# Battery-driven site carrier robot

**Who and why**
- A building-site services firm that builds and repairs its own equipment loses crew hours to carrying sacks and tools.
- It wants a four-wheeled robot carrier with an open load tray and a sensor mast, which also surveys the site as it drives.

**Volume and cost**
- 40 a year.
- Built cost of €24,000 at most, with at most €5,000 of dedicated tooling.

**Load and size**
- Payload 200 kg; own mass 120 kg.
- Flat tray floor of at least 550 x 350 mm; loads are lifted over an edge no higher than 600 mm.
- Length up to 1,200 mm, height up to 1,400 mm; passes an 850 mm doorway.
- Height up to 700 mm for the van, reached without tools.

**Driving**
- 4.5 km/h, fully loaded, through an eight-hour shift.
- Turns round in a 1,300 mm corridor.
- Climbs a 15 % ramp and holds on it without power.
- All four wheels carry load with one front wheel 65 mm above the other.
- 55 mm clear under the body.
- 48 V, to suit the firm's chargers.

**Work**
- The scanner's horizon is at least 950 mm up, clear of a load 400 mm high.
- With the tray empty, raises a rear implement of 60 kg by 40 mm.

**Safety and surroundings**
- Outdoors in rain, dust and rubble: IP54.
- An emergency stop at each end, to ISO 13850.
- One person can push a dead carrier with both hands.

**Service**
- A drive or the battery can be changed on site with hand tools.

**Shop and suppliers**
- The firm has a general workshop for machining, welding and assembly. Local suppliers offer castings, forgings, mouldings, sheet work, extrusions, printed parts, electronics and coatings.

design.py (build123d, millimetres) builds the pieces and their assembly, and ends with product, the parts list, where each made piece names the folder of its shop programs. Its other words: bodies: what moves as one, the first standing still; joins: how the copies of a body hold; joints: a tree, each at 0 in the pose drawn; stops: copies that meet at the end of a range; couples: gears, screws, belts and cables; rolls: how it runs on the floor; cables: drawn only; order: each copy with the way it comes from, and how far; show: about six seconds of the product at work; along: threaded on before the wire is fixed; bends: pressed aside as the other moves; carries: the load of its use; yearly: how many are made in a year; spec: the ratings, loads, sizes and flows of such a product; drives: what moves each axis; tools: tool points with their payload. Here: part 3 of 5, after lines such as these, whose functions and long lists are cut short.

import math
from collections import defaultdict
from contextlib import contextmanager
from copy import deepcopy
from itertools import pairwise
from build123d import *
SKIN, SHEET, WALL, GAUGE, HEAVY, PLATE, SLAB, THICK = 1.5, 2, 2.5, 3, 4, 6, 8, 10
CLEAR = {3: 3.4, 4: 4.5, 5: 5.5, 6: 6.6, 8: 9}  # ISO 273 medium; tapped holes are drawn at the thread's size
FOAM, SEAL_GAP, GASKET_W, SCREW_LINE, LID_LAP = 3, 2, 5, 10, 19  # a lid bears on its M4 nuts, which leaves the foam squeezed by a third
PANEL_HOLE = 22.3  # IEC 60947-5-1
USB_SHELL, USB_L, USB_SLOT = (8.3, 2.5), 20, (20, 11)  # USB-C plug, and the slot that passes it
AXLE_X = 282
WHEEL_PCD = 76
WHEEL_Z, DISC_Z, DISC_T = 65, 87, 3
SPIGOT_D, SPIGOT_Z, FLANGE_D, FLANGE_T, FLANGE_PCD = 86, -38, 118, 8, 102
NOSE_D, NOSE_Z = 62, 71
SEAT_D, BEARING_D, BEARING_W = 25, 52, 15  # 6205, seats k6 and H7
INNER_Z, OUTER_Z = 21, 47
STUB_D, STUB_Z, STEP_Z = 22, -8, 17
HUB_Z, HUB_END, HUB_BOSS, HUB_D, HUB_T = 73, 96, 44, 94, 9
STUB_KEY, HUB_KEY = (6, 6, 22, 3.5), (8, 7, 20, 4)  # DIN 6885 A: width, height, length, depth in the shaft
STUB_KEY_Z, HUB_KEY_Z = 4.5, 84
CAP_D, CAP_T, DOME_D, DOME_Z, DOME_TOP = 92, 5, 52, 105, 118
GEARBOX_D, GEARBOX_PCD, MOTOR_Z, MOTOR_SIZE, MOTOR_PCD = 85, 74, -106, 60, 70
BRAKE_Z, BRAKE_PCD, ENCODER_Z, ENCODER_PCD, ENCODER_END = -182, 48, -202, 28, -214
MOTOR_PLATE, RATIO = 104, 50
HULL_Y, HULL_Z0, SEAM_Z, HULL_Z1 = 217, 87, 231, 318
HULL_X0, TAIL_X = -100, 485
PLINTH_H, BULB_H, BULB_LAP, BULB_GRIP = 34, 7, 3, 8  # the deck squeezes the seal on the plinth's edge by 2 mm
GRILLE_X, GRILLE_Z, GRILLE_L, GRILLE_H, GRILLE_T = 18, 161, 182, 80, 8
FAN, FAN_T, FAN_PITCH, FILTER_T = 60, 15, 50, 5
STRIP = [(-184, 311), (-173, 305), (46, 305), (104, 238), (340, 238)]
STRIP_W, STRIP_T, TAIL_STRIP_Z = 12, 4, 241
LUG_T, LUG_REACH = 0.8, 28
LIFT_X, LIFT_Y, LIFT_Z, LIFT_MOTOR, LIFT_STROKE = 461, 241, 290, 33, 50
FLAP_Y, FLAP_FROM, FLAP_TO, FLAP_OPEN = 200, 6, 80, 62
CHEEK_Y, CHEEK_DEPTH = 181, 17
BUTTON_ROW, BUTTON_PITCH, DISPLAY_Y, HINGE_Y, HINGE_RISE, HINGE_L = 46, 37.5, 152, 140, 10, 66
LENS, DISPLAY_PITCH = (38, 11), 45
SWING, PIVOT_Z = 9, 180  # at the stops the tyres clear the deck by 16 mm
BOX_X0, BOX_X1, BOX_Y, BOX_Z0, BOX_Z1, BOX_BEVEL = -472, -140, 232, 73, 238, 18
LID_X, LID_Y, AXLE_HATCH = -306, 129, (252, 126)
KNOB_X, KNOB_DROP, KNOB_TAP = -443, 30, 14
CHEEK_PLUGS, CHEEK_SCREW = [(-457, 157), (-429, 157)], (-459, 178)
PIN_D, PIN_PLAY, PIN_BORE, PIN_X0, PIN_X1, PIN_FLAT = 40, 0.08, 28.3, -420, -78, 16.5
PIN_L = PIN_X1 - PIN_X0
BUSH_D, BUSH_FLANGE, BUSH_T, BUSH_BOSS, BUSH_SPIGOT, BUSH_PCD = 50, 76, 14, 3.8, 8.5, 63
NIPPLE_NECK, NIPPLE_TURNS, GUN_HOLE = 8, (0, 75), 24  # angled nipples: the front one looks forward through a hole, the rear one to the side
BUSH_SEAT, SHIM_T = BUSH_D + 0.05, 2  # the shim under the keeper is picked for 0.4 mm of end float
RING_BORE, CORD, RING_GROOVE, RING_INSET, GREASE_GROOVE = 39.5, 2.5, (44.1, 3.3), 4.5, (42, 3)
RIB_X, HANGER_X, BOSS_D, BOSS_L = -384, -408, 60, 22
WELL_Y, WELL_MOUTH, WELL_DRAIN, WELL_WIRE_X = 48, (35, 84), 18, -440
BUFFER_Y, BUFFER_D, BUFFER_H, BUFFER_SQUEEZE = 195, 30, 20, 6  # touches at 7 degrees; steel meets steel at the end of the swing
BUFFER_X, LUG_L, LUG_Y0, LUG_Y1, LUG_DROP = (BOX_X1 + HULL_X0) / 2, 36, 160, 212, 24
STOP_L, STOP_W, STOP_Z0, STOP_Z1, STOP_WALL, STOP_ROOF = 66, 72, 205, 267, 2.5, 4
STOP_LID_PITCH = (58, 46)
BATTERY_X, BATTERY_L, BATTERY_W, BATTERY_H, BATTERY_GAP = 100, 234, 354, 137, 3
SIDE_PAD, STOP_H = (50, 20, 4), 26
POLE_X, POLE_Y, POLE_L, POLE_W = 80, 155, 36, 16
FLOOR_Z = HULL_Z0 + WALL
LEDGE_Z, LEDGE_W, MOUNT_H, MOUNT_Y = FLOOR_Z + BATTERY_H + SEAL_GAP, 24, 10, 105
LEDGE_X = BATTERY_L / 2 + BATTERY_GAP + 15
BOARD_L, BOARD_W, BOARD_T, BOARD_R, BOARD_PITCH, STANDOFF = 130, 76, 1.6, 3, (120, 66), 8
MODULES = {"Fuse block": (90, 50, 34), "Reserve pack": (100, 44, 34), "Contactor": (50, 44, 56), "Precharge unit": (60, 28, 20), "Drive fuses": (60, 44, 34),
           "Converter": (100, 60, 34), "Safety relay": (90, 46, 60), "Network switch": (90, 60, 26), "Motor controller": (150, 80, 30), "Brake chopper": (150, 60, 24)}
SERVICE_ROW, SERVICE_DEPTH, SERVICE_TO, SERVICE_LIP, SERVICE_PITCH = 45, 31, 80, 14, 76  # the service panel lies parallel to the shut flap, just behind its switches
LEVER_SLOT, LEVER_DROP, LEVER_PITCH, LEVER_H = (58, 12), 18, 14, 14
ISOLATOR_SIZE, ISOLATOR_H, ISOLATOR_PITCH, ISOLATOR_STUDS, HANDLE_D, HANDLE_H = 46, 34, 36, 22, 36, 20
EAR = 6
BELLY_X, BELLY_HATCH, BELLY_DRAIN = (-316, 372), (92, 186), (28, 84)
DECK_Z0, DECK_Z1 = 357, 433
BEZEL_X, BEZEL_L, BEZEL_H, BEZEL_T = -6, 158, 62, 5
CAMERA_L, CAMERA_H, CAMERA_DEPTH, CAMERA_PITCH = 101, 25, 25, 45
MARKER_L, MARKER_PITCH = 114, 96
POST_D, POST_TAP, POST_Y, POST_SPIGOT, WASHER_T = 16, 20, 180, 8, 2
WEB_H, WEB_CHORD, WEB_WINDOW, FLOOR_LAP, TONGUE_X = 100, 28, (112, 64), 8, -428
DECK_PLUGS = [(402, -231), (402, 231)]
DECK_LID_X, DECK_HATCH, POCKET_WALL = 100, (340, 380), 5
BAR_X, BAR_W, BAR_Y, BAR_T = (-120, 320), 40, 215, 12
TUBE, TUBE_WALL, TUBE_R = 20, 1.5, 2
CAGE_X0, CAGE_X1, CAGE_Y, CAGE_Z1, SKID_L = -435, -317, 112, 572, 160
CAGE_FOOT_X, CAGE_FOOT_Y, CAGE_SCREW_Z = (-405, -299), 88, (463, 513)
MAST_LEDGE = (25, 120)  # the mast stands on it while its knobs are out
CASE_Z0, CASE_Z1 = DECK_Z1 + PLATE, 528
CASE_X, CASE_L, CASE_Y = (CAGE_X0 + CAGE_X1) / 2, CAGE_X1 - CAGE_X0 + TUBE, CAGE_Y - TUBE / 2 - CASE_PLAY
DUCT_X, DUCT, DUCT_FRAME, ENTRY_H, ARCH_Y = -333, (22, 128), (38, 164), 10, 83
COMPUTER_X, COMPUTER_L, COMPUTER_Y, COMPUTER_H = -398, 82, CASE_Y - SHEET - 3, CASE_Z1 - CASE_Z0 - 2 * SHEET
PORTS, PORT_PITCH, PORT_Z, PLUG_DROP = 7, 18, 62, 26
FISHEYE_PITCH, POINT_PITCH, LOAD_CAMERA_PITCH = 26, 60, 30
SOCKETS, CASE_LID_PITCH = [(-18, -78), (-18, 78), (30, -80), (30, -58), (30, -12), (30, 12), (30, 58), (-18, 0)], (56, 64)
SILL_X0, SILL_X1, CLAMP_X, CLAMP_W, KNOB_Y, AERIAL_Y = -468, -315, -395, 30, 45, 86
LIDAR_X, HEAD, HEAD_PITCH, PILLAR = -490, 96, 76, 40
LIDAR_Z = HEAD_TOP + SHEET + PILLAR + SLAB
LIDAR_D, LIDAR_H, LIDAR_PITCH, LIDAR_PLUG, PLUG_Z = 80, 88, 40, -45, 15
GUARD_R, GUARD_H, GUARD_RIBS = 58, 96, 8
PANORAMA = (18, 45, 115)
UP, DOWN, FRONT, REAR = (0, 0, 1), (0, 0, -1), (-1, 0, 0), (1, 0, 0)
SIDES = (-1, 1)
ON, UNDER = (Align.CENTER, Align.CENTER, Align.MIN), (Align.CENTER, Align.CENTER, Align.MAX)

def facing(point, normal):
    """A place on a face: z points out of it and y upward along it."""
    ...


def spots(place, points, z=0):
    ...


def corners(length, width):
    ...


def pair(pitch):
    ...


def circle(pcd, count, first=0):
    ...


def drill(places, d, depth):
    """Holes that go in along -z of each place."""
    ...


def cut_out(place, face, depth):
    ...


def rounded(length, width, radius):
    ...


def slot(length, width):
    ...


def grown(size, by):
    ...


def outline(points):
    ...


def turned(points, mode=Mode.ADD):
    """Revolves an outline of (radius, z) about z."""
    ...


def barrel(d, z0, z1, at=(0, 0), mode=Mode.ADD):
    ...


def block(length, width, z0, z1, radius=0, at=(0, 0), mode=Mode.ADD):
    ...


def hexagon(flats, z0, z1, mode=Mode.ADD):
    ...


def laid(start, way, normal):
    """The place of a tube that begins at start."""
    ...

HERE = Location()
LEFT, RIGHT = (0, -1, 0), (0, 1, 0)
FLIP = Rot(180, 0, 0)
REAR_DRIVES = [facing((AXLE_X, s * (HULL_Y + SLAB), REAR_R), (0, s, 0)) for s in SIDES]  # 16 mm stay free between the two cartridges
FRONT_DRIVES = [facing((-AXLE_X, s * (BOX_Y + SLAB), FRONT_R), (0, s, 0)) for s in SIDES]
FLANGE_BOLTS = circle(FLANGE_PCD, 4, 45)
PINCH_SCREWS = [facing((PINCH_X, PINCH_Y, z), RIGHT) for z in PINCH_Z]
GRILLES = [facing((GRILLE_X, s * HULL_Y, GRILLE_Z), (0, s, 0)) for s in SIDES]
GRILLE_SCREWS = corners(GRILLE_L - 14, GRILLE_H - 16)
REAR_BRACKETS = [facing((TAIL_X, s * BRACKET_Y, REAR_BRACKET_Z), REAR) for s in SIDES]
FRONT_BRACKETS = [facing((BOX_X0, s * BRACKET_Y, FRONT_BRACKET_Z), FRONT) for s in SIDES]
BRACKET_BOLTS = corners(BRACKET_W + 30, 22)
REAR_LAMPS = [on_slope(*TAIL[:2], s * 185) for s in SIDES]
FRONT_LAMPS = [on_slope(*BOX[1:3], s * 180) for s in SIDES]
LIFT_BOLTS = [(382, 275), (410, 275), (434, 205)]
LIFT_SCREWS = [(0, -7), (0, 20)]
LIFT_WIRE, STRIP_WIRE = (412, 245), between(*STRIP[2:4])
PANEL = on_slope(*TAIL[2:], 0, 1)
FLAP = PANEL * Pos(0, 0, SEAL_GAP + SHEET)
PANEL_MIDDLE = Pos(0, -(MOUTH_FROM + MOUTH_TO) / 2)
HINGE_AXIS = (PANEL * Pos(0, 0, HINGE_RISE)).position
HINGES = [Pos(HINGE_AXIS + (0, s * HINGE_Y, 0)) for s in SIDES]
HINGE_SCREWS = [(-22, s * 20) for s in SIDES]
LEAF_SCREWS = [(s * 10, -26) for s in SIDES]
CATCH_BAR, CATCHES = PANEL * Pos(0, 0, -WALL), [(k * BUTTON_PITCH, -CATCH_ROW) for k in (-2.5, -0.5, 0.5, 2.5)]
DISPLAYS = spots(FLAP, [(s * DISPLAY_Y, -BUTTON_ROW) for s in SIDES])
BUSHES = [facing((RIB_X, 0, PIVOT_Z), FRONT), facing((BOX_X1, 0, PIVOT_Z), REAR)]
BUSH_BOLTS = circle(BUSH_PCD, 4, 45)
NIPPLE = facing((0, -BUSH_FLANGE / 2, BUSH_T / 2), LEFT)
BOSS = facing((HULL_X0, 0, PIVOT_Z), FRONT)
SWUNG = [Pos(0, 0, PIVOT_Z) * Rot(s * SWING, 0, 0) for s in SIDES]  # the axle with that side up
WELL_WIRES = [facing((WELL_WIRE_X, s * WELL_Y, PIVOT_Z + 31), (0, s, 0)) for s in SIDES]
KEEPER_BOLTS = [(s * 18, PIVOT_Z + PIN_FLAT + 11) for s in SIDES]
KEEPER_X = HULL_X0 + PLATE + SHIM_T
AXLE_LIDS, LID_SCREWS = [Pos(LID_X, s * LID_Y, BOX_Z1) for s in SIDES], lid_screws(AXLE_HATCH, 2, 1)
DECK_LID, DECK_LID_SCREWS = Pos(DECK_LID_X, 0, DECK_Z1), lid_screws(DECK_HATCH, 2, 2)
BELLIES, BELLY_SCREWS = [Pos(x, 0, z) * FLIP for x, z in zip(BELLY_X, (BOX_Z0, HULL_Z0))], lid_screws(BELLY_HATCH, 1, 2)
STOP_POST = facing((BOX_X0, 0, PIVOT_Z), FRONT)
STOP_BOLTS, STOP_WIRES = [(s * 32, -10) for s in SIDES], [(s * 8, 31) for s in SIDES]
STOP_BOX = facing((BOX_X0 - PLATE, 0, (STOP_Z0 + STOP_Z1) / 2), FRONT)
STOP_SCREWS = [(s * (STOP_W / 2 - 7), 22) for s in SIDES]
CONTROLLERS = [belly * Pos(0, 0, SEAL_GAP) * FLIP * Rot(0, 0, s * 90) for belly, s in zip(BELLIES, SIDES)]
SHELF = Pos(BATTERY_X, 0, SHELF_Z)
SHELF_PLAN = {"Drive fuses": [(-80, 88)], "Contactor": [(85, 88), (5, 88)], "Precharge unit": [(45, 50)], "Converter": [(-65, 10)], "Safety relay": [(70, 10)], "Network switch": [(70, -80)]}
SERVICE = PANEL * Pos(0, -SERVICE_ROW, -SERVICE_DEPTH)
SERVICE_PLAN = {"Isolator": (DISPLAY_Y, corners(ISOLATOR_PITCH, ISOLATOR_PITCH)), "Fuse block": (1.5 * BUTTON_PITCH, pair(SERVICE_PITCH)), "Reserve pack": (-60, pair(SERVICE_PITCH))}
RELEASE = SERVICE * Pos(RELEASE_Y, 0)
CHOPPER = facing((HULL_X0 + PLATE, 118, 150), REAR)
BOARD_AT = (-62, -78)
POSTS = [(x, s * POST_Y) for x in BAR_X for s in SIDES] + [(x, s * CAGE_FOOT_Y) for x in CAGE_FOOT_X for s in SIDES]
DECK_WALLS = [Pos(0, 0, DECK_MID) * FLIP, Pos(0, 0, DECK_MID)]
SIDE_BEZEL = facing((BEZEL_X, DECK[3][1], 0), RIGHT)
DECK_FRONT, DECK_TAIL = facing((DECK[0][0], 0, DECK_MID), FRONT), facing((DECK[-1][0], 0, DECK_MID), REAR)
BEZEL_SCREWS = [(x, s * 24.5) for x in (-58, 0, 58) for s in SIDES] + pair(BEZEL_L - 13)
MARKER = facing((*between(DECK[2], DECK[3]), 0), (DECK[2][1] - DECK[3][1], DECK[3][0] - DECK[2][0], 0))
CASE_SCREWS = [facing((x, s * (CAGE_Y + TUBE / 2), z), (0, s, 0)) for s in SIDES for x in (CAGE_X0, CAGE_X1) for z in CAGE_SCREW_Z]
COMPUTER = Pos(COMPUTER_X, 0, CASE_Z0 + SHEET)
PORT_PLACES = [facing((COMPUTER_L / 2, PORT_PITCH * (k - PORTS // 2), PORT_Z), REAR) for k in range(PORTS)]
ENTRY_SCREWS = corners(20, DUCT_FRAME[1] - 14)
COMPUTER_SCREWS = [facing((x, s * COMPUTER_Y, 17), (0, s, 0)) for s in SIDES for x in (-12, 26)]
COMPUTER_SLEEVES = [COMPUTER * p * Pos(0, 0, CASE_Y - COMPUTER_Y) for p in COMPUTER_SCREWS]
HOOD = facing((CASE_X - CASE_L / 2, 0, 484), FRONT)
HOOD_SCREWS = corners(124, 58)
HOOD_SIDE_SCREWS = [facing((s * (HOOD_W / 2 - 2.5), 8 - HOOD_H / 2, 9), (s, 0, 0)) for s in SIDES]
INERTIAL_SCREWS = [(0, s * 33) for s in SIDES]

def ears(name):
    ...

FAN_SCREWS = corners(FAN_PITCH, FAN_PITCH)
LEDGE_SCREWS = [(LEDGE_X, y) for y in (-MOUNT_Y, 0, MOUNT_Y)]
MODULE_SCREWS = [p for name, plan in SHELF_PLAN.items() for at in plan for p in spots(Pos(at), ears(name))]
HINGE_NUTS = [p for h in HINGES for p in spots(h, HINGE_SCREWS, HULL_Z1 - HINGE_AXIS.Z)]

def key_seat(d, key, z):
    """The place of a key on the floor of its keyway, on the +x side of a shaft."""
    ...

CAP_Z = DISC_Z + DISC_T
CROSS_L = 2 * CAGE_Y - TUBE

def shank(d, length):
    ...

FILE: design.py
def make_hinge_base():
    drop = HULL_Z1 - HINGE_AXIS.Z
    with BuildPart() as base:
        block(24.5, HINGE_L, drop, 0, at=(-18.75, 0))
        for s in SIDES:
            block(8, 15, -4, 0, at=(-5, s * 25.5))
        with Locations(*[Pos(0, s * 25.5, 0) * Rot(90, 0, 0) for s in SIDES]):
            Cylinder(6, 15)
        Cylinder(3, HINGE_L, rotation=(90, 0, 0))
        drill(spots(HERE, HINGE_SCREWS), CLEAR[4], -drop)
    return base.part


def make_hinge_leaf():
    face = Pos(-HINGE_AXIS) * FLAP
    lug = [(0, 0), *[(10 * math.cos(a), 10 * math.sin(a)) for a in map(math.radians, (155 - FLAP_OPEN, 180 - FLAP_OPEN))]]
    with BuildPart() as leaf:
        Cylinder(6, 35.8, rotation=(90, 0, 0))
        extrude(face * Pos(0, -16) * rounded(35.8, 32, 1), amount=3)
        extrude(Plane.XZ * outline(lug), amount=8, both=True)
        Cylinder(3.02, 36, rotation=(90, 0, 0), mode=Mode.SUBTRACT)
        drill(spots(face, LEAF_SCREWS, 3), CLEAR[4], 3)
    return leaf.part


def make_hinge_screw():
    with BuildPart() as screw:  # sets the hinge's friction
        turned([(0, 0), (5.5, 0), (5.5, 1), (4.5, 1), (4.5, 3), (3.5, 4), (0, 4)])
        hexagon(3, 1.5, 4, Mode.SUBTRACT)
    return screw.part


# ---- Bought units: electrics and sensors


def make_battery():
    top = BATTERY_H
    with BuildPart() as battery:
        block(BATTERY_L, BATTERY_W, 0, top, 10)
        chamfer(battery.edges().group_by(Axis.Z)[0], 6)
        for s in SIDES:
            block(110, 70, top - 38, top, 8, at=(0, s * 125), mode=Mode.SUBTRACT)
            with Locations(Pos(0, s * 125, top - 8) * Rot(0, 90, 0)):
                Cylinder(7, 112)  # a handle, with room for the fingers under it
            block(POLE_L, POLE_W, top - 10, top, 2, at=(POLE_X, s * POLE_Y), mode=Mode.SUBTRACT)
        barrel(12, top, top + 8, at=(-POLE_X, -POLE_Y))  # keyed data socket
    return battery.part


def make_battery_plug():
    with BuildPart() as plug:
        block(POLE_L + 0.04, POLE_W + 0.04, -10, 0, 2)
        block(40, 20, 0, 24, 3)
    return plug.part


def make_module(name):
    """A boxed unit with two fixing ears, ribs and a row of terminals."""
    length, width, height = MODULES[name]
    with BuildPart() as module:
        block(length + 4 * EAR, width / 2, 0, 3, 3)
        block(length, width, 0, height, 4)
        for k in range(3):
            block(length - 12, 2, height - 4, height, at=(0, 6 + k * (width / 2 - 9) / 2), mode=Mode.SUBTRACT)
        block(length - 10, 14, height, height + 6, 1, at=(0, -width / 4))
        drill(spots(HERE, ears(name), 3), CLEAR[4], 3)
    return module.part


def make_service_unit(name):
    """A boxed unit behind the service panel, with two tapped holes in its face and a row of terminals on its back."""
    length, width, height = MODULES[name]
    with BuildPart() as unit:
        block(length, width, 0, height, 4)
        block(length - 6, 14, height, height + 6, 1, at=(0, -width / 4))
        drill([p * FLIP for p in spots(HERE, pair(SERVICE_PITCH))], 4, 8)
    return unit.part


def make_fuse_block():
    case = make_service_unit("Fuse block")
    with BuildPart() as unit:
        add(case)
        block(*grown(LEVER_SLOT, -0.5), -SHEET, 0, 2, at=(0, -LEVER_DROP))
        for k in range(4):
            block(9, 6, -SHEET - LEVER_H, -SHEET, 1, at=(LEVER_PITCH * (k - 1.5), -LEVER_DROP))  # breakers
    return unit.part


def make_isolator():
    with BuildPart() as isolator:
        block(ISOLATOR_SIZE, ISOLATOR_SIZE, 0, ISOLATOR_H, 4)
        for s in SIDES:
            barrel(14, ISOLATOR_H, ISOLATOR_H + 6, at=(0, s * ISOLATOR_STUDS / 2))
        barrel(HANDLE_D, 0, -SHEET - 3)
        extrude(Pos(0, 0, -SHEET) * Rot(0, 0, 90) * slot(HANDLE_D - 1, 10), amount=HANDLE_H, dir=DOWN)
        drill([facing((5, 7.5 - HANDLE_D / 2, 6 - SHEET - HANDLE_H), REAR)], 7, 10)  # for a padlock
        drill([p * FLIP for p in spots(HERE, SERVICE_PLAN["Isolator"][1])], 4, 8)
    return isolator.part


def make_fan():
    with BuildPart() as fan:
        block(FAN, FAN, 0, FAN_T, 4)
        barrel(FAN - 4, 0, FAN_T, mode=Mode.SUBTRACT)
        barrel(24, 1, FAN_T)
        with PolarLocations(0, 7):
            with Locations(Pos(19.5, 0, FAN_T / 2) * Rot(35, 0, 0)):
                Box(18, 12, 1)
        drill(spots(HERE, FAN_SCREWS, FAN_T), CLEAR[4], FAN_T)
    return fan.part


def make_side_strip():
    with BuildPart() as strip:
        with BuildSketch():
            with BuildLine():
                Polyline(*STRIP)
                offset(amount=STRIP_W / 2, kind=Kind.INTERSECTION)
            make_face()
        extrude(amount=STRIP_T / 2, both=True)
    return strip.part


def make_tail_strip():
    with BuildPart() as strip:
        block(2 * HULL_Y - 8, STRIP_W, 0, STRIP_T, 1)
    return strip.part


def make_panel_unit(head, height):
    """A button, lamp or socket for a 22 mm hole."""
    with BuildPart() as unit:
        r = head / 2
        turned([(0, -26), (9, -26), (9, -12), (11, -12), (11, 0), (r, 0), (r, height - 2), (r - 2, height), (r - 4, height), (r - 4.5, height - 1.5), (r - 5, height - 0.5), (0, height - 0.5)])
    return unit.part


def make_selector():
    unit = make_panel_unit(25, 8)
    with BuildPart() as selector:
        add(unit)
        extrude(Rot(0, 0, 30) * Pos(0, 0, 6) * slot(22, 5), amount=7)
    return selector.part


def make_release_button():
    unit = make_panel_unit(29, 8)
    with BuildPart() as selector:  # a long lever for a gloved hand
        add(unit)
        extrude(Rot(0, 0, 90) * Pos(0, 0, 6) * slot(HANDLE_D, 8), amount=HANDLE_H - 6)
    return selector.part


def make_charge_inlet():
    unit = make_panel_unit(29, 8)
    with BuildPart() as inlet:
        add(unit)
        block(14, 5, 6, 8, 1, mode=Mode.SUBTRACT)
        block(8, 8, 4, 6, 2, at=(0, -15))  # the cap's tab
        block(12, 10, 0, 1, 2, at=(0, 16))  # its strap, with two rivets
        for point in pair(6):
            barrel(3, 1, 2, at=(point[0], 18))
    return inlet.part


def make_stop_button():
    with BuildPart() as button:
        turned([(0, -26), (9, -26), (9, -12), (11, -12), (11, 0), (14, 0), (14, 5), (12, 6), (12, 18), (16, 22), (16, 26), (13, 28), (0, 29)])
    return button.part


def make_stop_label():
    with BuildPart() as label:
        block(42, 56, 0, 1, 18)
        drill([Pos(0, 0, 1)], PANEL_HOLE, 1)
    return label.part


def make_display():
    with BuildPart() as display:
        block(*LENS, -SHEET, 0.5, 1)
        block(DISPLAY_PITCH + 6, 14, -12, -SHEET, 1)
        drill(spots(HERE, pair(DISPLAY_PITCH), -SHEET), 3, 7)
    return display.part


def make_marker_base():
    with BuildPart() as base:
        extrude(slot(MARKER_L, 28), amount=5)
        drill(spots(HERE, pair(MARKER_PITCH), 5), CLEAR[4], 5)
    return base.part


def make_marker_lens():
    with BuildPart() as lens:
        extrude(Pos(0, 0, 5) * slot(82, 21), amount=5)
        fillet(lens.edges().group_by(Axis.Z)[-1], 3)
        with Locations((0, 0, 9.5)):
            with GridLocations(12, 0, 6, 1):
                Sphere(4.2)
    return lens.part


def make_depth_camera():
    with BuildPart() as camera:
        extrude(slot(CAMERA_L, CAMERA_H), amount=CAMERA_DEPTH)
        cut_out(Pos(0, 0, CAMERA_DEPTH), slot(CAMERA_L - 4, CAMERA_H - 4), 3)
        drill([p * FLIP for p in spots(HERE, pair(CAMERA_PITCH))], 3, 6)
        cut_out(FLIP, slot(*USB_SHELL), 7)
    return camera.part


def make_usb_plug():
    with BuildPart() as plug:
        extrude(slot(*USB_SHELL), amount=-6.5)
        block(12.4, 6.5, 0, USB_L, 2)
    return plug.part


def make_camera_glass():
    with BuildPart() as glass:
        extrude(Pos(0, 0, CAMERA_DEPTH - 3) * slot(CAMERA_L - 4, CAMERA_H - 4), amount=2.5)
        for x, d in ((-38, 10), (-10, 8), (7, 11), (37, 10)):
            drill([Pos(x, 0, CAMERA_DEPTH)], d, 1.8)
    return glass.part


def make_fisheye_camera():
    with BuildPart() as camera:
        block(34, 34, 0, 8, 3)
        turned([(0, 8), (10, 8), (10, 21), (7, 24), (4, 25.5), (0, 26)])
        drill(spots(HERE, pair(FISHEYE_PITCH), 8), CLEAR[3], 8)
    return camera.part


def make_computer():
    height = COMPUTER_H
    with BuildPart() as computer:
        block(COMPUTER_L, 2 * COMPUTER_Y, 0, height, 5)
        chamfer(computer.edges().group_by(Axis.Z)[0], 2)
        for x, y in SOCKETS:
            barrel(12, height, height + 10, at=(x, y))
            barrel(8, height + 10, height + 19, at=(x, y))
        drill(spots(HERE, corners(*CASE_LID_PITCH), height), 4, 8)
        drill(COMPUTER_SCREWS, 4, 9)
        drill(PORT_PLACES, 9, 8)  # keyed M12 sockets
    return computer.part


def make_computer_plug():
    reach = DUCT_X - COMPUTER_X - COMPUTER_L / 2
    with BuildPart() as plug:
        turned([(0, -8), (4.5, -8), (4.5, 0), (7.5, 0), (7.5, 12), (6.5, 12), (6.5, reach + 7), (0, reach + 7)])
        with Locations(Pos(0, 0, reach) * Rot(90, 0, 0)):
            Cylinder(5.5, PLUG_DROP, align=ON)
    return plug.part


def make_cable_entry():
    with BuildPart() as entry:  # its two halves close round the leads
        block(*DUCT_FRAME, 0, ENTRY_H, 5)
        cut_out(FLIP, rounded(*grown(DUCT, GASKET_W + 0.5), 10 + GASKET_W), SEAL_GAP)
        drill([Pos(0, p.position.Y, ENTRY_H) for p in PORT_PLACES], 6.2, ENTRY_H)
        drill(spots(HERE, ENTRY_SCREWS, ENTRY_H), CLEAR[4], ENTRY_H)
    return entry.part


def make_lead_coupler():
    with BuildPart() as coupler:
        turned([(2.1, -12), (4, -12), (5, -6), (9, -5), (9, 5), (5, 6), (4, 12), (2.1, 12)])
    return coupler.part


def make_small_box(length, width, height, pitch, thread):
    """A sensor or radio in a case with two tapped holes in its back."""
    with BuildPart() as box:
        block(length, width, 0, height, 3)
        chamfer(box.edges().group_by(Axis.Z)[-1], 1)
        drill([p * FLIP for p in spots(HERE, pair(pitch))], thread, 8)
    return box.part


def make_inertial_unit():
    with BuildPart() as unit:
        block(86, 58, 0, 35, 3)
        block(30, 76, 0, 3, 2)
        drill(spots(HERE, INERTIAL_SCREWS, 3), CLEAR[3], 3)
    return unit.part


def make_sounder():
    with BuildPart() as sounder:
        turned([(0, -5.5), (2.5, -5.5), (2.5, 0), (15, 0), (15, 21), (29, 21), (29, 41), (26, 44), (0, 44)])
    return sounder.part


def make_aerial():
    with BuildPart() as aerial:
        barrel(6, -8, 0)
        barrel(10, 0, 20)
        with Locations((0, 0, 20)):
            Sphere(5.5)
        with Locations(Pos(0, 0, 20) * Rot(0, 50, 0)):
            Cone(4.6, 3.2, 112, align=ON)
    return aerial.part


def make_pillar():
    with BuildPart() as pillar:
        hexagon(7, 0, PILLAR)
        barrel(4, -7, 0)
        drill([Pos(0, 0, PILLAR)], 4, 11)
    return pillar.part


def make_lidar():
    r = LIDAR_D / 2
    with BuildPart() as lidar:
        turned([(0, 0), (r, 0), (r, 30), (r - 3, 36), (r - 8, 36), (r - 8, 68), (r - 2, 68), (r - 2, LIDAR_H), (0, LIDAR_H)])
        with PolarLocations(r, 24, start_angle=7.5):
            for z0, z1 in ((24, 36), (74, LIDAR_H)):
                with Locations((0, 0, z0)):
                    Box(14, 4, z1 - z0, align=ON, mode=Mode.SUBTRACT)  # cooling fins
        drill([p * FLIP for p in spots(HERE, corners(LIDAR_PITCH, LIDAR_PITCH))], 3, 6)
        drill([Rot(0, 0, LIDAR_PLUG) * facing((r, 0, PLUG_Z), REAR)], 9, 8)
    return lidar.part


def make_lidar_plug():
    with BuildPart() as plug:
        turned([(0, -8), (4.5, -8), (4.5, 0.5), (6, 0.5), (6, 26), (5, 28), (5, 46), (3.5, 52), (0, 52)])
    return plug.part


def make_panoramic_camera():
    thick, wide, high = PANORAMA
    with BuildPart() as camera:
        block(thick, wide, 0, high, 4)
        fillet(camera.edges().group_by(Axis.Z)[-1], 3)
        with BuildSketch(Plane.XZ):
            with BuildLine():
                lens = ThreePointArc((-thick / 2 - 5, high - 23), (-thick / 2 - 3.5, high - 15), (1 - thick / 2, high - 7))
                mirror(lens, Plane.YZ)
                for point in (lens @ 0, lens @ 1):
                    Line(point, (-point.X, point.Y))
            make_face()
        revolve(axis=Axis((0, 0, high - 23), REAR))  # two fisheye lenses
        for z, length in ((56, 26), (86, 24)):
            for s in SIDES:
                cut_out(facing((0, s * wide / 2, z), (0, s, 0)), rounded(8, length, 2), 0.6)  # buttons and port covers
        drill([FLIP], 6.35, 7)  # 1/4-20 UNC
    return camera.part


def make_camera_screw():
    with BuildPart() as screw:
        turned([*shank(6.35, 10), (3.175, 0), (6, 0), (6, 4), (0, 4)])
        hexagon(4, 1.5, 4, Mode.SUBTRACT)
    return screw.part


# ---- Where every copy sits, in the order of assembly
# Seams and corner reliefs of hull, axle box, deck and lift brackets are welded shut all along; the beads are left off
# Drive flanges, bush flanges, stop post, stop box and its lid, displays and cable ends go on with sealing compound, and screws with a thread locker that also seals their holes

places, bodies, joins = defaultdict(list), defaultdict(list, hull=[]), []
order = []
benches = [(order, "hull")]


def fit(name, place, body=None):
    """Enters one copy and gives its name."""
    places[name].append(place)
    copy = f"{name}-{len(places[name])}"
    bodies[body or benches[-1][1]].append(copy)
    return copy


def step(copies, way=UP, travel=40, path=None):
    """A step of the order: copies come in from way, or along a path that is listed from their place outward."""
    move = {"path": [[round(v, 3) for v in leg] for leg in path]} if path else {"from": [round(v, 5) for v in Vector(way).normalized()], "travel": travel}
    benches[-1][0].append({"put": list(copies), **move})


def put(name, where, way=None, travel=40, body=None, path=None, join=None):
    """Fits copies, each along its own z unless a way is given, and joins them as (copy, how)."""
    where = [where] if isinstance(where, Location) else where
    copies, steps = [fit(name, place, body) for place in where], defaultdict(list)
    for copy, place in zip(copies, where):
        steps[tuple(round(v, 5) + 0 for v in Vector(way or Plane(place).z_dir))].append(copy)
    for direction, together in steps.items():
        step(together, direction, travel, path)
    joins.extend([copy, *join] for copy in copies if join)
    return copies


def welded(name, where, to, way=None, travel=40):
    """Fits copies that are MIG or TIG welded to each copy in to."""
    copies = put(name, where, way, travel)
    joins.extend([copy, other, "weld"] for copy in copies for other in to)
    return copies


def screw(name, where, body=None, then=()):
    """Drives screws along their axes; then lists the moves by which they get there, from the inside outward."""
    reach = float(name.rpartition("x")[2]) + 4
    return put(name, where, travel=reach, body=body, path=[Plane(where[0]).z_dir * reach, *then] if then else None)


def clinch(size, where, t, sheet):
    """Presses nuts in from behind a sheet."""
    put(f"Clinch nut M{size}", [p * Pos(0, 0, -t) * FLIP for p in where], travel=6, join=(sheet, "press"))


def lid_seats(place, screws, sheet):
    """Presses nuts in from the lid's side, so that the lid bears on them."""
    put("Clinch nut M4", spots(place, screws), travel=6, join=(sheet, "press"))


def panel_unit(name, place, t, then=(), path=None):
    put(name, place, travel=30, path=path)
    put("Panel nut", place * Pos(0, 0, -t) * FLIP, path=[Plane(place).z_dir * -28, *then])


@contextmanager
def bench(name, way=UP, travel=40, body=None, path=None):
    """What is built aside and then goes in as one."""
    steps = []
    benches.append((steps, body or benches[-1][1]))
    yield
    benches.pop()
    benches[-1][0].append({"group": name, "steps": steps})
    step(["@" + name], way, travel, path)


def upright_plate(y=0):
    """The place of a plate that stands lengthways."""
    return facing((0, y, 0), LEFT)


def cross_plate(x):
    """The place of a plate that stands across."""
    return facing((x, 0, 0), REAR)


wheels = {}


def fit_drive(name, wall, spin):
    """One cartridge: motor, brake, encoder, gearbox and stub shaft in their housing."""
    out, wheel, rotor = Plane(wall).z_dir, f"{name} wheel", f"{name} rotor"
    shaft = wall * Rot(0, 0, spin)
    with bench(f"{name} drive", out, 220):
        housing, = put("Bearing housing", wall)
        races = []
        for z in (OUTER_Z, INNER_Z):
            rings = [fit("Bearing outer ring", wall * Pos(0, 0, z)), fit("Bearing inner ring", wall * Pos(0, 0, z), wheel)]
            step(rings, -out, 105)
            races.append(rings[1])
            if z == OUTER_Z:
                put("Bearing spacer", wall, -out, 90, wheel)
        put("Bore circlip", wall * Pos(0, 0, INNER_Z), -out, 65)
        put("Shaft seal", wall * Pos(0, 0, NOSE_Z), travel=12, join=(housing, "press"))
        with bench(f"{name} shaft", out, 90, wheel):
            stub, = put("Stub shaft", shaft)
            put("Key 8x7x20", shaft * key_seat(SEAT_D, HUB_KEY, HUB_KEY_Z), travel=8)
        joins.extend([race, stub, "press"] for race in races)
        put("Shaft circlip", wall * Pos(0, 0, INNER_Z), -out, 65, wheel)
        put("Key 6x6x22", shaft * key_seat(STUB_D, STUB_KEY, STUB_KEY_Z), body=wheel, path=[Plane(shaft).x_dir * 5, out * -65])
        with bench(f"{name} coupling", -out, 65, wheel):
            coupling, = put("Coupling", shaft, join=(stub, "press"))
            screw("Clamp screw M6x20", [shaft * p for p in PINCH_SCREWS])
        gearbox = [fit("Gearbox case", wall), fit("Gearbox output", shaft, wheel), fit("Gearbox input", wall, rotor)]
        step(gearbox, -out, 35)
        joins.append([gearbox[1], coupling, "clamp"])
        screw("Cap screw M6x55", spots(wall, circle(GEARBOX_PCD, 4), FLANGE_T))
        motor = [fit("Motor stator", wall), fit("Motor rotor", wall, rotor)]
        step(motor, -out, 35)
        screw("Cap screw M5x16", [p * FLIP for p in spots(wall, circle(MOTOR_PCD, 4, 45), MOTOR_Z - 8)])
        step([fit("Brake", wall), fit("Brake disc", wall, rotor)], -out, 40)
        screw("Cap screw M3x25", [p * FLIP for p in spots(wall, circle(BRAKE_PCD, 3, 270), ENCODER_Z)])
        step([fit("Encoder", wall), fit("Encoder disc", wall, rotor)], -out, 15)
        screw("Cap screw M3x16", [p * FLIP for p in spots(wall, pair(ENCODER_PCD), ENCODER_END)])
    screw("Cap screw M8x20", spots(wall, FLANGE_BOLTS, FLANGE_T))
    put("Wheel hub", shaft, body=wheel, travel=45, join=(stub, "press"))
    put("Washer M20", shaft * Pos(0, 0, HUB_END), body=wheel, travel=18)
    put("Hub nut", shaft * Pos(0, 0, HUB_END + 3), body=wheel, travel=16)
    wheels[name] = {"wall": wall, "shaft": shaft, "motor": motor, "gearbox": gearbox, "on": benches[-1][1]}


def fit_wheel(name):
    shaft, end, wheel = wheels[name]["shaft"], name.split()[0].capitalize(), f"{name} wheel"
    centre = shaft * Pos(0, 0, WHEEL_Z)
    tyre = fit(f"{end} tyre", facing(centre.position, RIGHT), wheel)
    step([fit(f"{end} rim", centre, wheel), tyre], Plane(shaft).z_dir, 120)
    put("Hub cap", shaft, body=wheel)
    screw("Cap screw M8x16", spots(shaft, circle(WHEEL_PCD, 4), CAP_Z + CAP_T), wheel)
    wheels[name]["tyre"] = tyre


def fit_module(name, place, path=None, then=()):
    put(name, place, travel=80, path=path)
    screw("Cap screw M4x8", spots(place, ears(name), 3), then=then)


def fit_controller(k, floor):
    """A motor controller on its plate goes in from below."""
    seat = BELLIES[k] * Pos(0, 0, SEAL_GAP)
    put("Belly gasket", BELLIES[k], join=(floor, "glue"))
    with bench(f"controller {k + 1}", DOWN, 50):
        plate, = put("Belly plate", seat)
        clinch(4, spots(CONTROLLERS[k], ears("Motor controller")), GAUGE, plate)
        put("Drain plug", seat * Pos(*BELLY_DRAIN, GAUGE), travel=8, join=(plate, "snap"))
        fit_module("Motor controller", CONTROLLERS[k])
    screw("Button screw M4x6", spots(seat, BELLY_SCREWS, GAUGE))


def fit_brackets(where, earthed):
    """Each bracket has an earthing wire under one of its lower screws."""
    for place, side in zip(where, earthed):
        put("Slotted bracket", place)
        lug = BRACKET_BOLTS[side + 1]
        put("Earth lug", spots(place, [lug], HEAVY))
        screw("Cap screw M6x12", [place * Pos(*p, HEAVY + LUG_T * (p == lug)) for p in BRACKET_BOLTS])


def fit_bush(k, name, path):
    place = BUSHES[k]
    with bench(name, path=path):
        put("Pivot bush", place)
        put("O-ring", place * Pos(0, 0, BUSH_T + BUSH_BOSS - RING_INSET), travel=10)
        put("Grease nipple", place * NIPPLE * Rot(0, 0, NIPPLE_TURNS[k]), travel=10)


def fit_usb_plug(seat, camera):
    put("USB plug", seat * FLIP, travel=15, join=(camera, "press"))


def member(name, start, way, normal, to, come=UP):
    return welded(name, laid(start, way, normal), to, come)[0]


# The hull
tub, = put("Hull tub", HERE)
clinch(6, [facing((x, s * HULL_Y, z), (0, s, 0)) for s in SIDES for x, z in LIFT_BOLTS if z < SEAM_Z], WALL, tub)
for grille in GRILLES:
    clinch(4, spots(grille, GRILLE_SCREWS), WALL, tub)
    clinch(4, spots(grille * Pos(0, 0, -WALL) * FLIP, FAN_SCREWS), WALL, tub)
lid_seats(BELLIES[1], BELLY_SCREWS, tub)
ribs, pads = [], []
for s, drive in zip(SIDES, REAR_DRIVES):
    welded("Motor plate", drive, [tub])
    ribs += welded("Wall rib", [facing((AXLE_X + a * (MOTOR_PLATE - WALL) / 2, s * (HULL_Y - WALL), FLOOR_Z), (s, 0, 0)) for a in SIDES], [tub], (0, -s, 0))
    pads += zip(welded("Battery stop", Pos(BATTERY_X, 0, FLOOR_Z) * upright_plate(s * (BATTERY_W / 2 + BATTERY_GAP + PLATE / 2)), [tub], UP, 150),
                [facing((BATTERY_X, s * (BATTERY_W / 2 + BATTERY_GAP), FLOOR_Z + STOP_H - SIDE_PAD[1] / 2), (0, -s, 0))])
for turn in (0, 180):
    with bench(f"battery wall {turn // 180 + 1}", UP, 150):
        wall, = put("Battery wall", place := Pos(BATTERY_X, 0, 0) * Rot(0, 0, turn), join=(tub, "weld"))
        clinch(4, spots(place, LEDGE_SCREWS, LEDGE_Z), SHEET, wall)
    pads += [(wall, place * facing((BATTERY_L / 2 + BATTERY_GAP, s * POLE_Y, 166), FRONT) * Rot(0, 0, 90)) for s in SIDES]
bulkhead, = welded("Bulkhead", cross_plate(HULL_X0), [tub], FRONT)
welded("Pivot boss", BOSS, [bulkhead])

with bench("hull top", UP, 100):
    cover, = put("Hull cover", HERE)
    clinch(6, [facing((x, s * HULL_Y, z), (0, s, 0)) for s in SIDES for x, z in LIFT_BOLTS if z > SEAM_Z], SHEET, cover)
    welded("Post gusset", [facing((x, s * (HULL_Y - SHEET), HULL_Z1 - SHEET), (s, 0, 0)) for x in BAR_X for s in SIDES], [cover], DOWN, 100)
    clinch(4, HINGE_NUTS, SHEET, cover)
    nose_floor, = welded("Nose floor", HERE, [cover], DOWN, 100)
    inner_keel, = welded("Inner keel", upright_plate(), [cover, nose_floor], REAR, 140)
    keel, = welded("Keel", upright_plate(), [cover, nose_floor], DOWN, 100)
    hanger, = welded("Hanger", facing((HANGER_X, 0, PIVOT_Z), FRONT), [cover, keel], DOWN)
    for s in SIDES:
        welded("Nose strut", Pos(HANGER_X + PLATE / 2 * math.sqrt(0.5), s * 18, 0) * Rot(0, 0, s * 45) * upright_plate(), [cover, hanger], DOWN, 80)
    posts = welded("Deck post", spots(HERE, POSTS, DECK_Z1 - SHEET), [cover])
    for k, s in enumerate(SIDES):
        welded("Side web", Pos(sum(BAR_X) / 2, 0, HULL_Z1 + WEB_H / 2) * upright_plate(s * (POST_Y + (POST_D + SHEET) / 2)), [cover, posts[k], posts[k + 2]], UP, 120)
        welded("Cross web", Pos(0, 0, HULL_Z1 + WEB_H / 2) * cross_plate(BAR_X[k]), [cover, *posts[2 * k:2 * k + 2]], UP, 120)
    welded("Service panel", SERVICE, [cover], travel=80)
    plinth = welded("Plinth wall", Pos(0, 0, HULL_Z1 + PLINTH_H / 2), [cover], UP, 120)
    plinth += welded("Plinth wall", Pos(0, 0, HULL_Z1 + PLINTH_H / 2) * FLIP, [cover, *plinth], UP, 120)
with bench("tail", REAR, 60):
    tail, = put("Tail plate", HERE, join=(tub, "weld"))
    clinch(6, [p for b in REAR_BRACKETS for p in spots(b, BRACKET_BOLTS)], WALL, tail)
    welded("Catch bar", CATCH_BAR, [tail], -Plane(PANEL).z_dir, 20)
joins += [[cover, other, "weld"] for other in (tub, tail, *ribs)] + [[other, bulkhead, "weld"] for other in (nose_floor, inner_keel)]
buffers, blocks = [], []
for s, swung, turn in zip(SIDES, SWUNG, (FLIP, HERE)):
    under = swung * Pos(HULL_X0 - LUG_L / 2, 0, BUFFER_H - BUFFER_SQUEEZE - LUG_DROP)
    lug = welded("Buffer lug", under * turn * Pos(0, (LUG_Y0 + LUG_Y1) / 2, s * THICK / 2), [bulkhead], FRONT)
    blocks += welded("Stop block", under * Pos(0, 0, (BUFFER_SQUEEZE - BUFFER_H) / 2) * upright_plate(s * (LUG_Y0 + THICK / 2 + 1)), [bulkhead, *lug], FRONT)
    buffers += put("Buffer", under * Pos(BUFFER_X - HULL_X0 + LUG_L / 2, s * BUFFER_Y) * FLIP, travel=15)
put("O-ring", BOSS * Pos(0, 0, BOSS_L - RING_INSET), travel=10)

# The axle box
with bench("axle box", DOWN, 110, "axle"):
    box, = put("Axle tub", HERE)
    clinch(6, spots(STOP_POST, STOP_BOLTS) + [p for b in FRONT_BRACKETS for p in spots(b, BRACKET_BOLTS)], WALL, box)
    lid_seats(BELLIES[0], BELLY_SCREWS, box)
    lugs = welded("Stop lug", [Pos(BOX_X1 + LUG_L / 2, s * (LUG_Y0 + LUG_Y1) / 2, PIVOT_Z - LUG_DROP - THICK) for s in SIDES], [box], REAR)
    cheeks = [welded("Axle cheek", upright_plate(s * (BOX_Y - WALL / 2)), [box], (0, s, 0))[0] for s in SIDES]
    for cheek, drive in zip(cheeks, FRONT_DRIVES):
        welded("Motor plate", drive, [cheek])
    well = welded("Well plate", BUSHES[0], [box], UP, 170)
    well += welded("Well side", [upright_plate(s * (WELL_Y - WALL / 2)) for s in SIDES], [box, *well], UP, 170)
    welded("Axle rib", BUSHES[1] * Pos(0, 0, -WALL), [*cheeks, box], UP, 100)
    with bench("axle top"):
        frame, = put("Axle top", HERE)
        for lid in AXLE_LIDS:
            lid_seats(lid, LID_SCREWS, frame)
    joins += [[frame, wall, "weld"] for wall in (box, *well, *cheeks)]
    put("Cable bush", spots(STOP_POST, STOP_WIRES, -WALL), path=[(65, 0, 0), (0, 0, 60)], join=(box, "press"))
    for s, cheek, side, wire in zip(SIDES, cheeks, well[1:], WELL_WIRES):
        put("Cable bush", wire * FLIP, path=[(0, s * 80, 0), (40, 0, 0), (0, 0, 60)], join=(side, "press"))
        put("Blanking plug", [facing((x, s * BOX_Y, z), (0, s, 0)) for x, z in CHEEK_PLUGS], travel=8, join=(cheek, "snap"))
        screw("Button screw M3x6", [facing((CHEEK_SCREW[0], s * BOX_Y, CHEEK_SCREW[1]), (0, s, 0))])
    fit_bush(0, "front bush", [(-11, 0, 0), (0, 0, 120)])
    screw("Cap screw M6x12", [p * FLIP for p in spots(BUSHES[0], BUSH_BOLTS, -HEAVY)], then=[(20, 0, 0), (0, LID_Y, 0), (0, 0, 120)])
    fit_bush(1, "rear bush", [(15, 0, 0)])
    screw("Cap screw M6x16", [p * FLIP for p in spots(BUSHES[1], BUSH_BOLTS, -PLATE - WALL)], then=[(-40, 0, 0), (0, LID_Y, 0), (0, 0, 120)])
    for place in FRONT_LAMPS:
        panel_unit("Front lamp", place, WALL, [(0, -place.position.Y / 3, 0), (100, 0, 0), (0, 0, 160)])
    for name, drive in zip(("front left", "front right"), FRONT_DRIVES):
        fit_drive(name, drive, 0)
    for lid in AXLE_LIDS:  # either lid comes off in place, and slides out forward
        put("Lid gasket", lid, join=(frame, "glue"))
        put("Axle lid", lid * Pos(0, 0, SEAL_GAP))
        screw("Button screw M4x6", spots(lid, LID_SCREWS, SEAL_GAP + SHEET))
with bench("pin", FRONT, 415):
    pin, = put("Pivot pin", place := facing((PIN_X0, 0, PIVOT_Z), REAR))
    put("Pin liner", place, travel=PIN_L, join=(pin, "glue"))
put("Pin plug", facing((PIN_X0, 0, PIVOT_Z), FRONT), travel=80, join=(pin, "press"))
keeper = facing((KEEPER_X, 0, KEEPER_BOLTS[0][1]), REAR)
put("Keeper shim", keeper * Pos(0, 0, -SHIM_T), path=[(30, 0, 0), (0, 0, 170)])
put("Keeper plate", keeper, path=[(0, 0, 6), (30, 0, 0), (0, 0, 170)])
screw("Cap screw M6x14", spots(keeper, [(y, 0) for y, _ in KEEPER_BOLTS], PLATE), then=[(12, 0, 0), (0, 0, 170)])
with bench("stop box", FRONT, body="axle"):
    put("Stop box", STOP_BOX)
    stop_top = STOP_BOX * facing((0, (STOP_Z1 - STOP_Z0) / 2, STOP_L / 2), RIGHT)
    put("Stop label", stop_top)
    put("Stop button", stop_top * Pos(0, 0, 1), travel=30)
    put("Panel nut", stop_top * Pos(0, 0, -STOP_ROOF) * FLIP, path=[(0, 0, -24), (60, 0, 0)])
    inlet = STOP_BOX * facing((STOP_W / 2, -11, STOP_L / 2), REAR)
    put("Charge inlet", inlet * Rot(0, 0, -90), travel=30)
    put("Panel nut", inlet * Pos(0, 0, -STOP_WALL) * FLIP, path=[(0, 50, 0), (60, 0, 0)])
    put("Stop post", STOP_POST, REAR)
    screw("Tapping screw 3.9x16", [p * FLIP for p in spots(STOP_BOX, STOP_SCREWS, -PLATE)])
    put("Stop lid", STOP_BOX * Pos(0, 0, STOP_L))
    screw("Tapping screw 2.9x13", spots(STOP_BOX, corners(*STOP_LID_PITCH), STOP_L))
screw("Cap screw M6x14", spots(STOP_POST, STOP_BOLTS, PLATE), "axle")
benches.append((order, "axle"))
fit_brackets(FRONT_BRACKETS, SIDES)
fit_controller(0, box)  # last, for the loom is drawn through the pin and plugged in at this hatch
benches.pop()

# Inside the hull
for s in SIDES:
    put("Grommet", facing((LIFT_WIRE[0], s * (HULL_Y - SHEET), LIFT_WIRE[1]), (0, s, 0)), path=[(0, -s * 80, 0), (-50, 0, 0), (0, 0, 200)], join=(cover, "snap"))
for place in REAR_LAMPS:
    panel_unit("Work lamp", place, WALL, [(-80, -place.position.Y / 2, 0), (0, 0, 250)])
fit_controller(1, tub)
fit_module("Brake chopper", CHOPPER, [(2, 0, 0), (0, 0, 115), (60, -40, 0), (0, 0, 200)], [(25, 0, 0), (0, -40, 0), (0, 0, 290)])
BEHIND, UP_SLOPE = -Plane(PANEL).z_dir, Plane(PANEL).y_dir
for name, (y, holes) in SERVICE_PLAN.items():  # held from behind, and screwed through the opening
    put(name, SERVICE * Pos(y, 0, -SHEET) * Rot(0, 180, 0), path=[BEHIND * 28, (-75, -y / 4, 30), (-85, 0, 0), (0, 0, 190)])
    screw("Button screw M4x8", spots(SERVICE * Pos(y, 0), holes))
panel_unit("Release button", RELEASE, SHEET, [(-50, 20, 0), (0, 0, 220)], [BEHIND * -65])
for name, drive in zip(("rear left", "rear right"), REAR_DRIVES):
    fit_drive(name, drive, 135)
for grille in GRILLES:
    inside = grille * Pos(0, 0, -WALL) * FLIP
    put("Fan", inside, path=[Plane(inside).z_dir * 40, (0, 0, 250)])
    screw("Cap screw M4x20", spots(inside, FAN_SCREWS, FAN_T), then=[Plane(inside).z_dir * 25, (0, 0, 250)])
    with bench(f"grille {len(places['Grille']) + 1}", Plane(grille).z_dir):
        put("Grille", grille)
        put("Filter mat", grille, Plane(inside).z_dir)
    screw("Button screw M4x12", spots(grille, GRILLE_SCREWS, GRILLE_T - 2))
for wall, place in pads:
    put("Side pad", place, path=[Plane(place).z_dir * 20, (0, 0, 350)], join=(wall, "glue"))
battery, = put("Battery", Pos(BATTERY_X, 0, FLOOR_Z), travel=350)
with bench("battery strap", UP, 220):
    strap, = put("Battery strap", Pos(BATTERY_X, 0, LEDGE_Z))
    put("Battery pad", spots(Pos(BATTERY_X, 0, LEDGE_Z), pair(BATTERY_L - 40)), DOWN, join=(strap, "glue"))
screw("Cap screw M4x6", spots(Pos(BATTERY_X, 0, LEDGE_Z), pair(2 * LEDGE_X), SHEET))
put("Rubber mount", spots(Pos(BATTERY_X, 0, LEDGE_Z), corners(2 * LEDGE_X, 2 * MOUNT_Y)), travel=220)
BOARD = SHELF * Pos(*BOARD_AT, STANDOFF)
with bench("electronics", UP, 220):
    shelf, = put("Electronics plate", SHELF)
    put("Standoff", spots(BOARD, corners(*BOARD_PITCH), -STANDOFF - GAUGE), DOWN, 15, join=(shelf, "press"))
    clinch(4, [SHELF * p for p in MODULE_SCREWS], GAUGE, shelf)
    put("Vehicle board", BOARD)
    screw("Cap screw M3x8", spots(BOARD, corners(*BOARD_PITCH), BOARD_T))
    for name, plan in SHELF_PLAN.items():
        for at in plan:
            fit_module(name, SHELF * Pos(at))
screw("Cap screw M4x8", spots(SHELF, corners(2 * LEDGE_X, 2 * MOUNT_Y)))
POLES = [Pos(BATTERY_X + POLE_X, s * POLE_Y, FLOOR_Z + BATTERY_H) for s in SIDES]
put("Battery plug", POLES, travel=220, join=(battery, "press"))  # the plugs latch, and pull off by hand

# The tail and the sides
put("Flap gasket", PANEL * PANEL_MIDDLE, join=(tail, "glue"))
put("Magnetic catch", spots(CATCH_BAR, CATCHES), travel=16)
with bench("flap", Plane(PANEL).z_dir, body="flap"):
    flap, = put("Flap", FLAP)
    clinch(4, [p for s in SIDES for p in spots(FLAP * Pos(s * HINGE_Y, 0), LEAF_SCREWS)], SHEET, flap)
    welded("Flap cheek", [FLAP * Plane.YZ.offset(s * CHEEK_Y).location for s in SIDES], [flap], -Plane(PANEL).z_dir)
    for k in (-3, -2, -1, 1, 2, 3):
        panel_unit("Blue button" if abs(k) == 3 else "Grey button", FLAP * Pos(k * BUTTON_PITCH, -BUTTON_ROW), SHEET)
    put("Stop label", FLAP * Pos(0, -BUTTON_ROW))
    panel_unit("Stop button", FLAP * Pos(0, -BUTTON_ROW, 1), SHEET + 1)
    put("Display", DISPLAYS, -Plane(PANEL).z_dir)
    screw("Button screw M3x6", [p for display in DISPLAYS for p in spots(display, pair(DISPLAY_PITCH))])
    for hinge, s in zip(HINGES, SIDES):
        ends = [fit("Hinge screw", hinge * facing((0, end * HINGE_L / 2, 0), (0, end, 0)), "hull") for end in SIDES]
        step([fit("Hinge leaf", hinge), fit("Hinge base", hinge, "hull"), *ends], Plane(PANEL).z_dir)
        screw("Button screw M4x8", spots(FLAP * Pos(s * HINGE_Y, 0), LEAF_SCREWS, 3))
screw("Button screw M4x12", [p for h in HINGES for p in spots(h, HINGE_SCREWS)])
put("Tail strip", facing((TAIL_X, 0, TAIL_STRIP_Z), REAR), join=(tail, "glue"))
fit_brackets(REAR_BRACKETS, SIDES)
lifts = {}
for s, hand in zip(SIDES, ("Left", "Right")):
    put("Side strip", upright_plate(s * (HULL_Y + STRIP_T / 2)), (0, s, 0), join=(cover, "glue"))
    put(f"{hand} lift bracket", HERE, (0, s, 0))
    screw("Cap screw M6x10", [facing((x, s * (HULL_Y + GAUGE), z), (0, s, 0)) for x, z in LIFT_BOLTS])
    head = Pos(LIFT_X, s * LIFT_Y, LIFT_Z - GAUGE) * Rot(0, 0, 90 - 90 * s)
    lifts[f"{hand.lower()} lift"] = [fit("Lift", head), fit("Lift rod", head, f"{hand.lower()} rod")]
    step(lifts[f"{hand.lower()} lift"], path=[(0, 0, -6), (0, s * 70, 0)])
    screw("Button screw M4x10", spots(head, LIFT_SCREWS, GAUGE))
for name in wheels:
    fit_wheel(name)

# The deck
put("Plinth seal", Pos(0, 0, HULL_Z1 + PLINTH_H), travel=100, join=(plinth[0], "press"))
with bench("deck", UP, 120):
    sides = [put("Deck side", DECK_WALLS[0])[0]]
    ends = welded("Deck front", DECK_FRONT, sides) + welded("Deck tail", DECK_TAIL, sides)
    sides += welded("Deck side", DECK_WALLS[1], ends, RIGHT)
    for wall, side in zip(DECK_WALLS, sides):
        clinch(4, spots(wall * SIDE_BEZEL, BEZEL_SCREWS) + spots(wall * MARKER, pair(MARKER_PITCH)), SHEET, side)
    clinch(4, spots(DECK_FRONT, BEZEL_SCREWS), SHEET, ends[0])
    welded("Camera strap", DECK_TAIL * Pos(0, 0, -SHEET) * FLIP, ends[1:])
    deck_floor = welded("Deck floor", Pos(0, 0, DECK_Z0), sides + ends, DOWN)
    welded("Deck lug", Pos(KNOB_X, 0, HULL_Z1), deck_floor, DOWN)
    deck_top, = welded("Deck top", Pos(0, 0, DECK_Z1), sides + ends)
    duct, = welded("Duct frame", Pos(DUCT_X, 0, DECK_Z1), [deck_top])
    lid_seats(DECK_LID, DECK_LID_SCREWS, deck_top)
    put("Blanking plug", spots(HERE, DECK_PLUGS, DECK_Z1), travel=8, join=(deck_top, "snap"))
    put("Tail window", DECK_TAIL, join=(ends[1], "glue"))
    back = DECK_TAIL * Pos(0, 0, -SHEET - CAMERA_DEPTH)
    step([camera := fit("Depth camera", back), fit("Camera glass", back)], path=[(0, 0, 24), (-100, 0, 0), (0, 0, -100)])
    screw("Cap screw M3x6", [p * FLIP for p in spots(back, pair(CAMERA_PITCH), -SHEET)])
    fit_usb_plug(back, camera)
    BEZELS = [wall * SIDE_BEZEL for wall in DECK_WALLS] + [DECK_FRONT]
    for k, bezel in enumerate(BEZELS):
        with bench(f"camera {k + 1}", Plane(bezel).z_dir, 50):
            holder, = put("Camera bezel", bezel)
            seat = bezel * Pos(0, 0, BEZEL_T - 1 - CAMERA_DEPTH)
            put("Bezel gasket", bezel * Pos(0, 0, SEAL_GAP) * FLIP, join=(holder, "glue"))
            put("Camera gasket", seat * Pos(0, 0, -SEAL_GAP))
            step([camera := fit("Depth camera", seat), fit("Camera glass", seat)], Plane(seat).z_dir, 30)
            screw("Cap screw M3x10", [p * FLIP for p in spots(seat, pair(CAMERA_PITCH), -POCKET_WALL)])
            fit_usb_plug(seat, camera)
        screw("Button screw M4x8", spots(bezel, BEZEL_SCREWS, BEZEL_T - 1.5))
    for wall in DECK_WALLS:
        step([fit("Marker base", wall * MARKER), fit("Marker lens", wall * MARKER)], Plane(wall * MARKER).z_dir)
        screw("Button screw M4x10", spots(wall * MARKER, pair(MARKER_PITCH), 5))
with bench("nose knob", path=[(0, 0, -11), (0, 250, 0)]):
    put("Nose knob", knob := Pos(KNOB_X, 0, HULL_Z1 - SHEET - KNOB_DROP) * FLIP)
    put("Spacer ring", knob, UP, 45)
put("Deck gasket", DECK_LID, join=(deck_top, "glue"))
put("Deck lid", DECK_LID * Pos(0, 0, SEAL_GAP))
screw("Button screw M4x6", spots(DECK_LID, DECK_LID_SCREWS, SEAL_GAP + SHEET))
ENTRY = Pos(DUCT_X, 0, DECK_Z1 + SLAB)
put("Duct gasket", ENTRY, join=(duct, "glue"))
put("Cable entry", ENTRY)
screw("Cap screw M4x16", spots(ENTRY, ENTRY_SCREWS, ENTRY_H))

# The cage and the computer
with bench("cage"):
    skid_z, rail_z, rails, skids, legs = DECK_Z1 + TUBE / 2, CAGE_Z1 - TUBE / 2, [], [], []
    for s in SIDES:
        y = s * CAGE_Y
        skids += put("Cage skid", Pos(CAGE_X0 - TUBE / 2, y, skid_z)) if s < 0 else [member("Cage skid", (CAGE_X0 - TUBE / 2, y, skid_z), REAR, UP, feet, RIGHT)]
        if s < 0:
            feet = welded("Cage foot", [Pos(x, 0, DECK_Z1) for x in CAGE_FOOT_X], skids, RIGHT)
        legs = [member("Cage leg", (x, y, DECK_Z1 + TUBE), UP, normal, skids[-1:]) for x, normal in ((CAGE_X0, RIGHT), (CAGE_X1, LEFT))]
        rails.append(member("Cage rail", (CAGE_X0, y, rail_z), REAR, RIGHT, legs))
        welded("Cage gusset", Pos(CAGE_X1 + TUBE / 2, y, CAGE_Z1) * upright_plate(), legs[1:], REAR)
    crosses = [member("Cross tube", (x, -CROSS_L / 2, rail_z), RIGHT, UP, rails) for x in (CAGE_X0, CAGE_X1)]
    welded("Mast ledge", Pos(CAGE_X0 - (TUBE + MAST_LEDGE[0]) / 2, 0, CAGE_Z1), crosses[:1], FRONT)
    welded("Cage bar", Pos(CLAMP_X, 0, CAGE_Z1), rails)
    for skid, s in zip(skids, SIDES):
        put("Tube plug 20", [facing((CAGE_X0 - TUBE / 2 + x, s * CAGE_Y, skid_z), way) for x, way in ((0, FRONT), (SKID_L, REAR))], travel=12, join=(skid, "press"))
screw("Countersunk screw M8x20", spots(HERE, POSTS[4:], DECK_Z1 + PLATE))
with bench("computer box", path=[(0, 0, 1), (-200, 0, 0)]):
    case, = put("Computer tray", HERE)
    clinch(4, CASE_SCREWS, CAGE_Y + TUBE / 2 - CASE_Y + SHEET, case)
    computer, = put("Computer", COMPUTER, travel=100)
    with bench("computer cover", UP, 115):
        case, = put("Computer cover", HERE)
        clinch(4, spots(HOOD, HOOD_SCREWS), SHEET, case)
        clinch(3, spots(HOOD, pair(FISHEYE_PITCH)), SHEET, case)
    screw("Button screw M4x8", spots(Pos(COMPUTER_X, 0, CASE_Z1), corners(*CASE_LID_PITCH)))
    put("Fisheye camera", HOOD)
    screw("Cap screw M3x12", spots(HOOD, pair(FISHEYE_PITCH), 8))
    put("Camera hood", HOOD)
    screw("Cap screw M4x10", spots(HOOD, HOOD_SCREWS, 6))
    screw("Tapping screw 2.9x6.5", [HOOD * p for p in HOOD_SIDE_SCREWS])
put("Computer sleeve", COMPUTER_SLEEVES, travel=10)
screw("Button screw M4x12", COMPUTER_SLEEVES)
put("Computer plug", [COMPUTER * p for p in PORT_PLACES], travel=70, join=(computer, "press"))  # a ring nut locks each plug
put("Case sleeve", CASE_SCREWS, travel=25)
screw("Button screw M4x25", CASE_SCREWS)

# The mast
sill_z = CAGE_Z1 + TUBE / 2
LIDAR, CONE = Pos(LIDAR_X, 0, LIDAR_Z), Pos(LIDAR_X, 0, LIDAR_Z + GUARD_H)
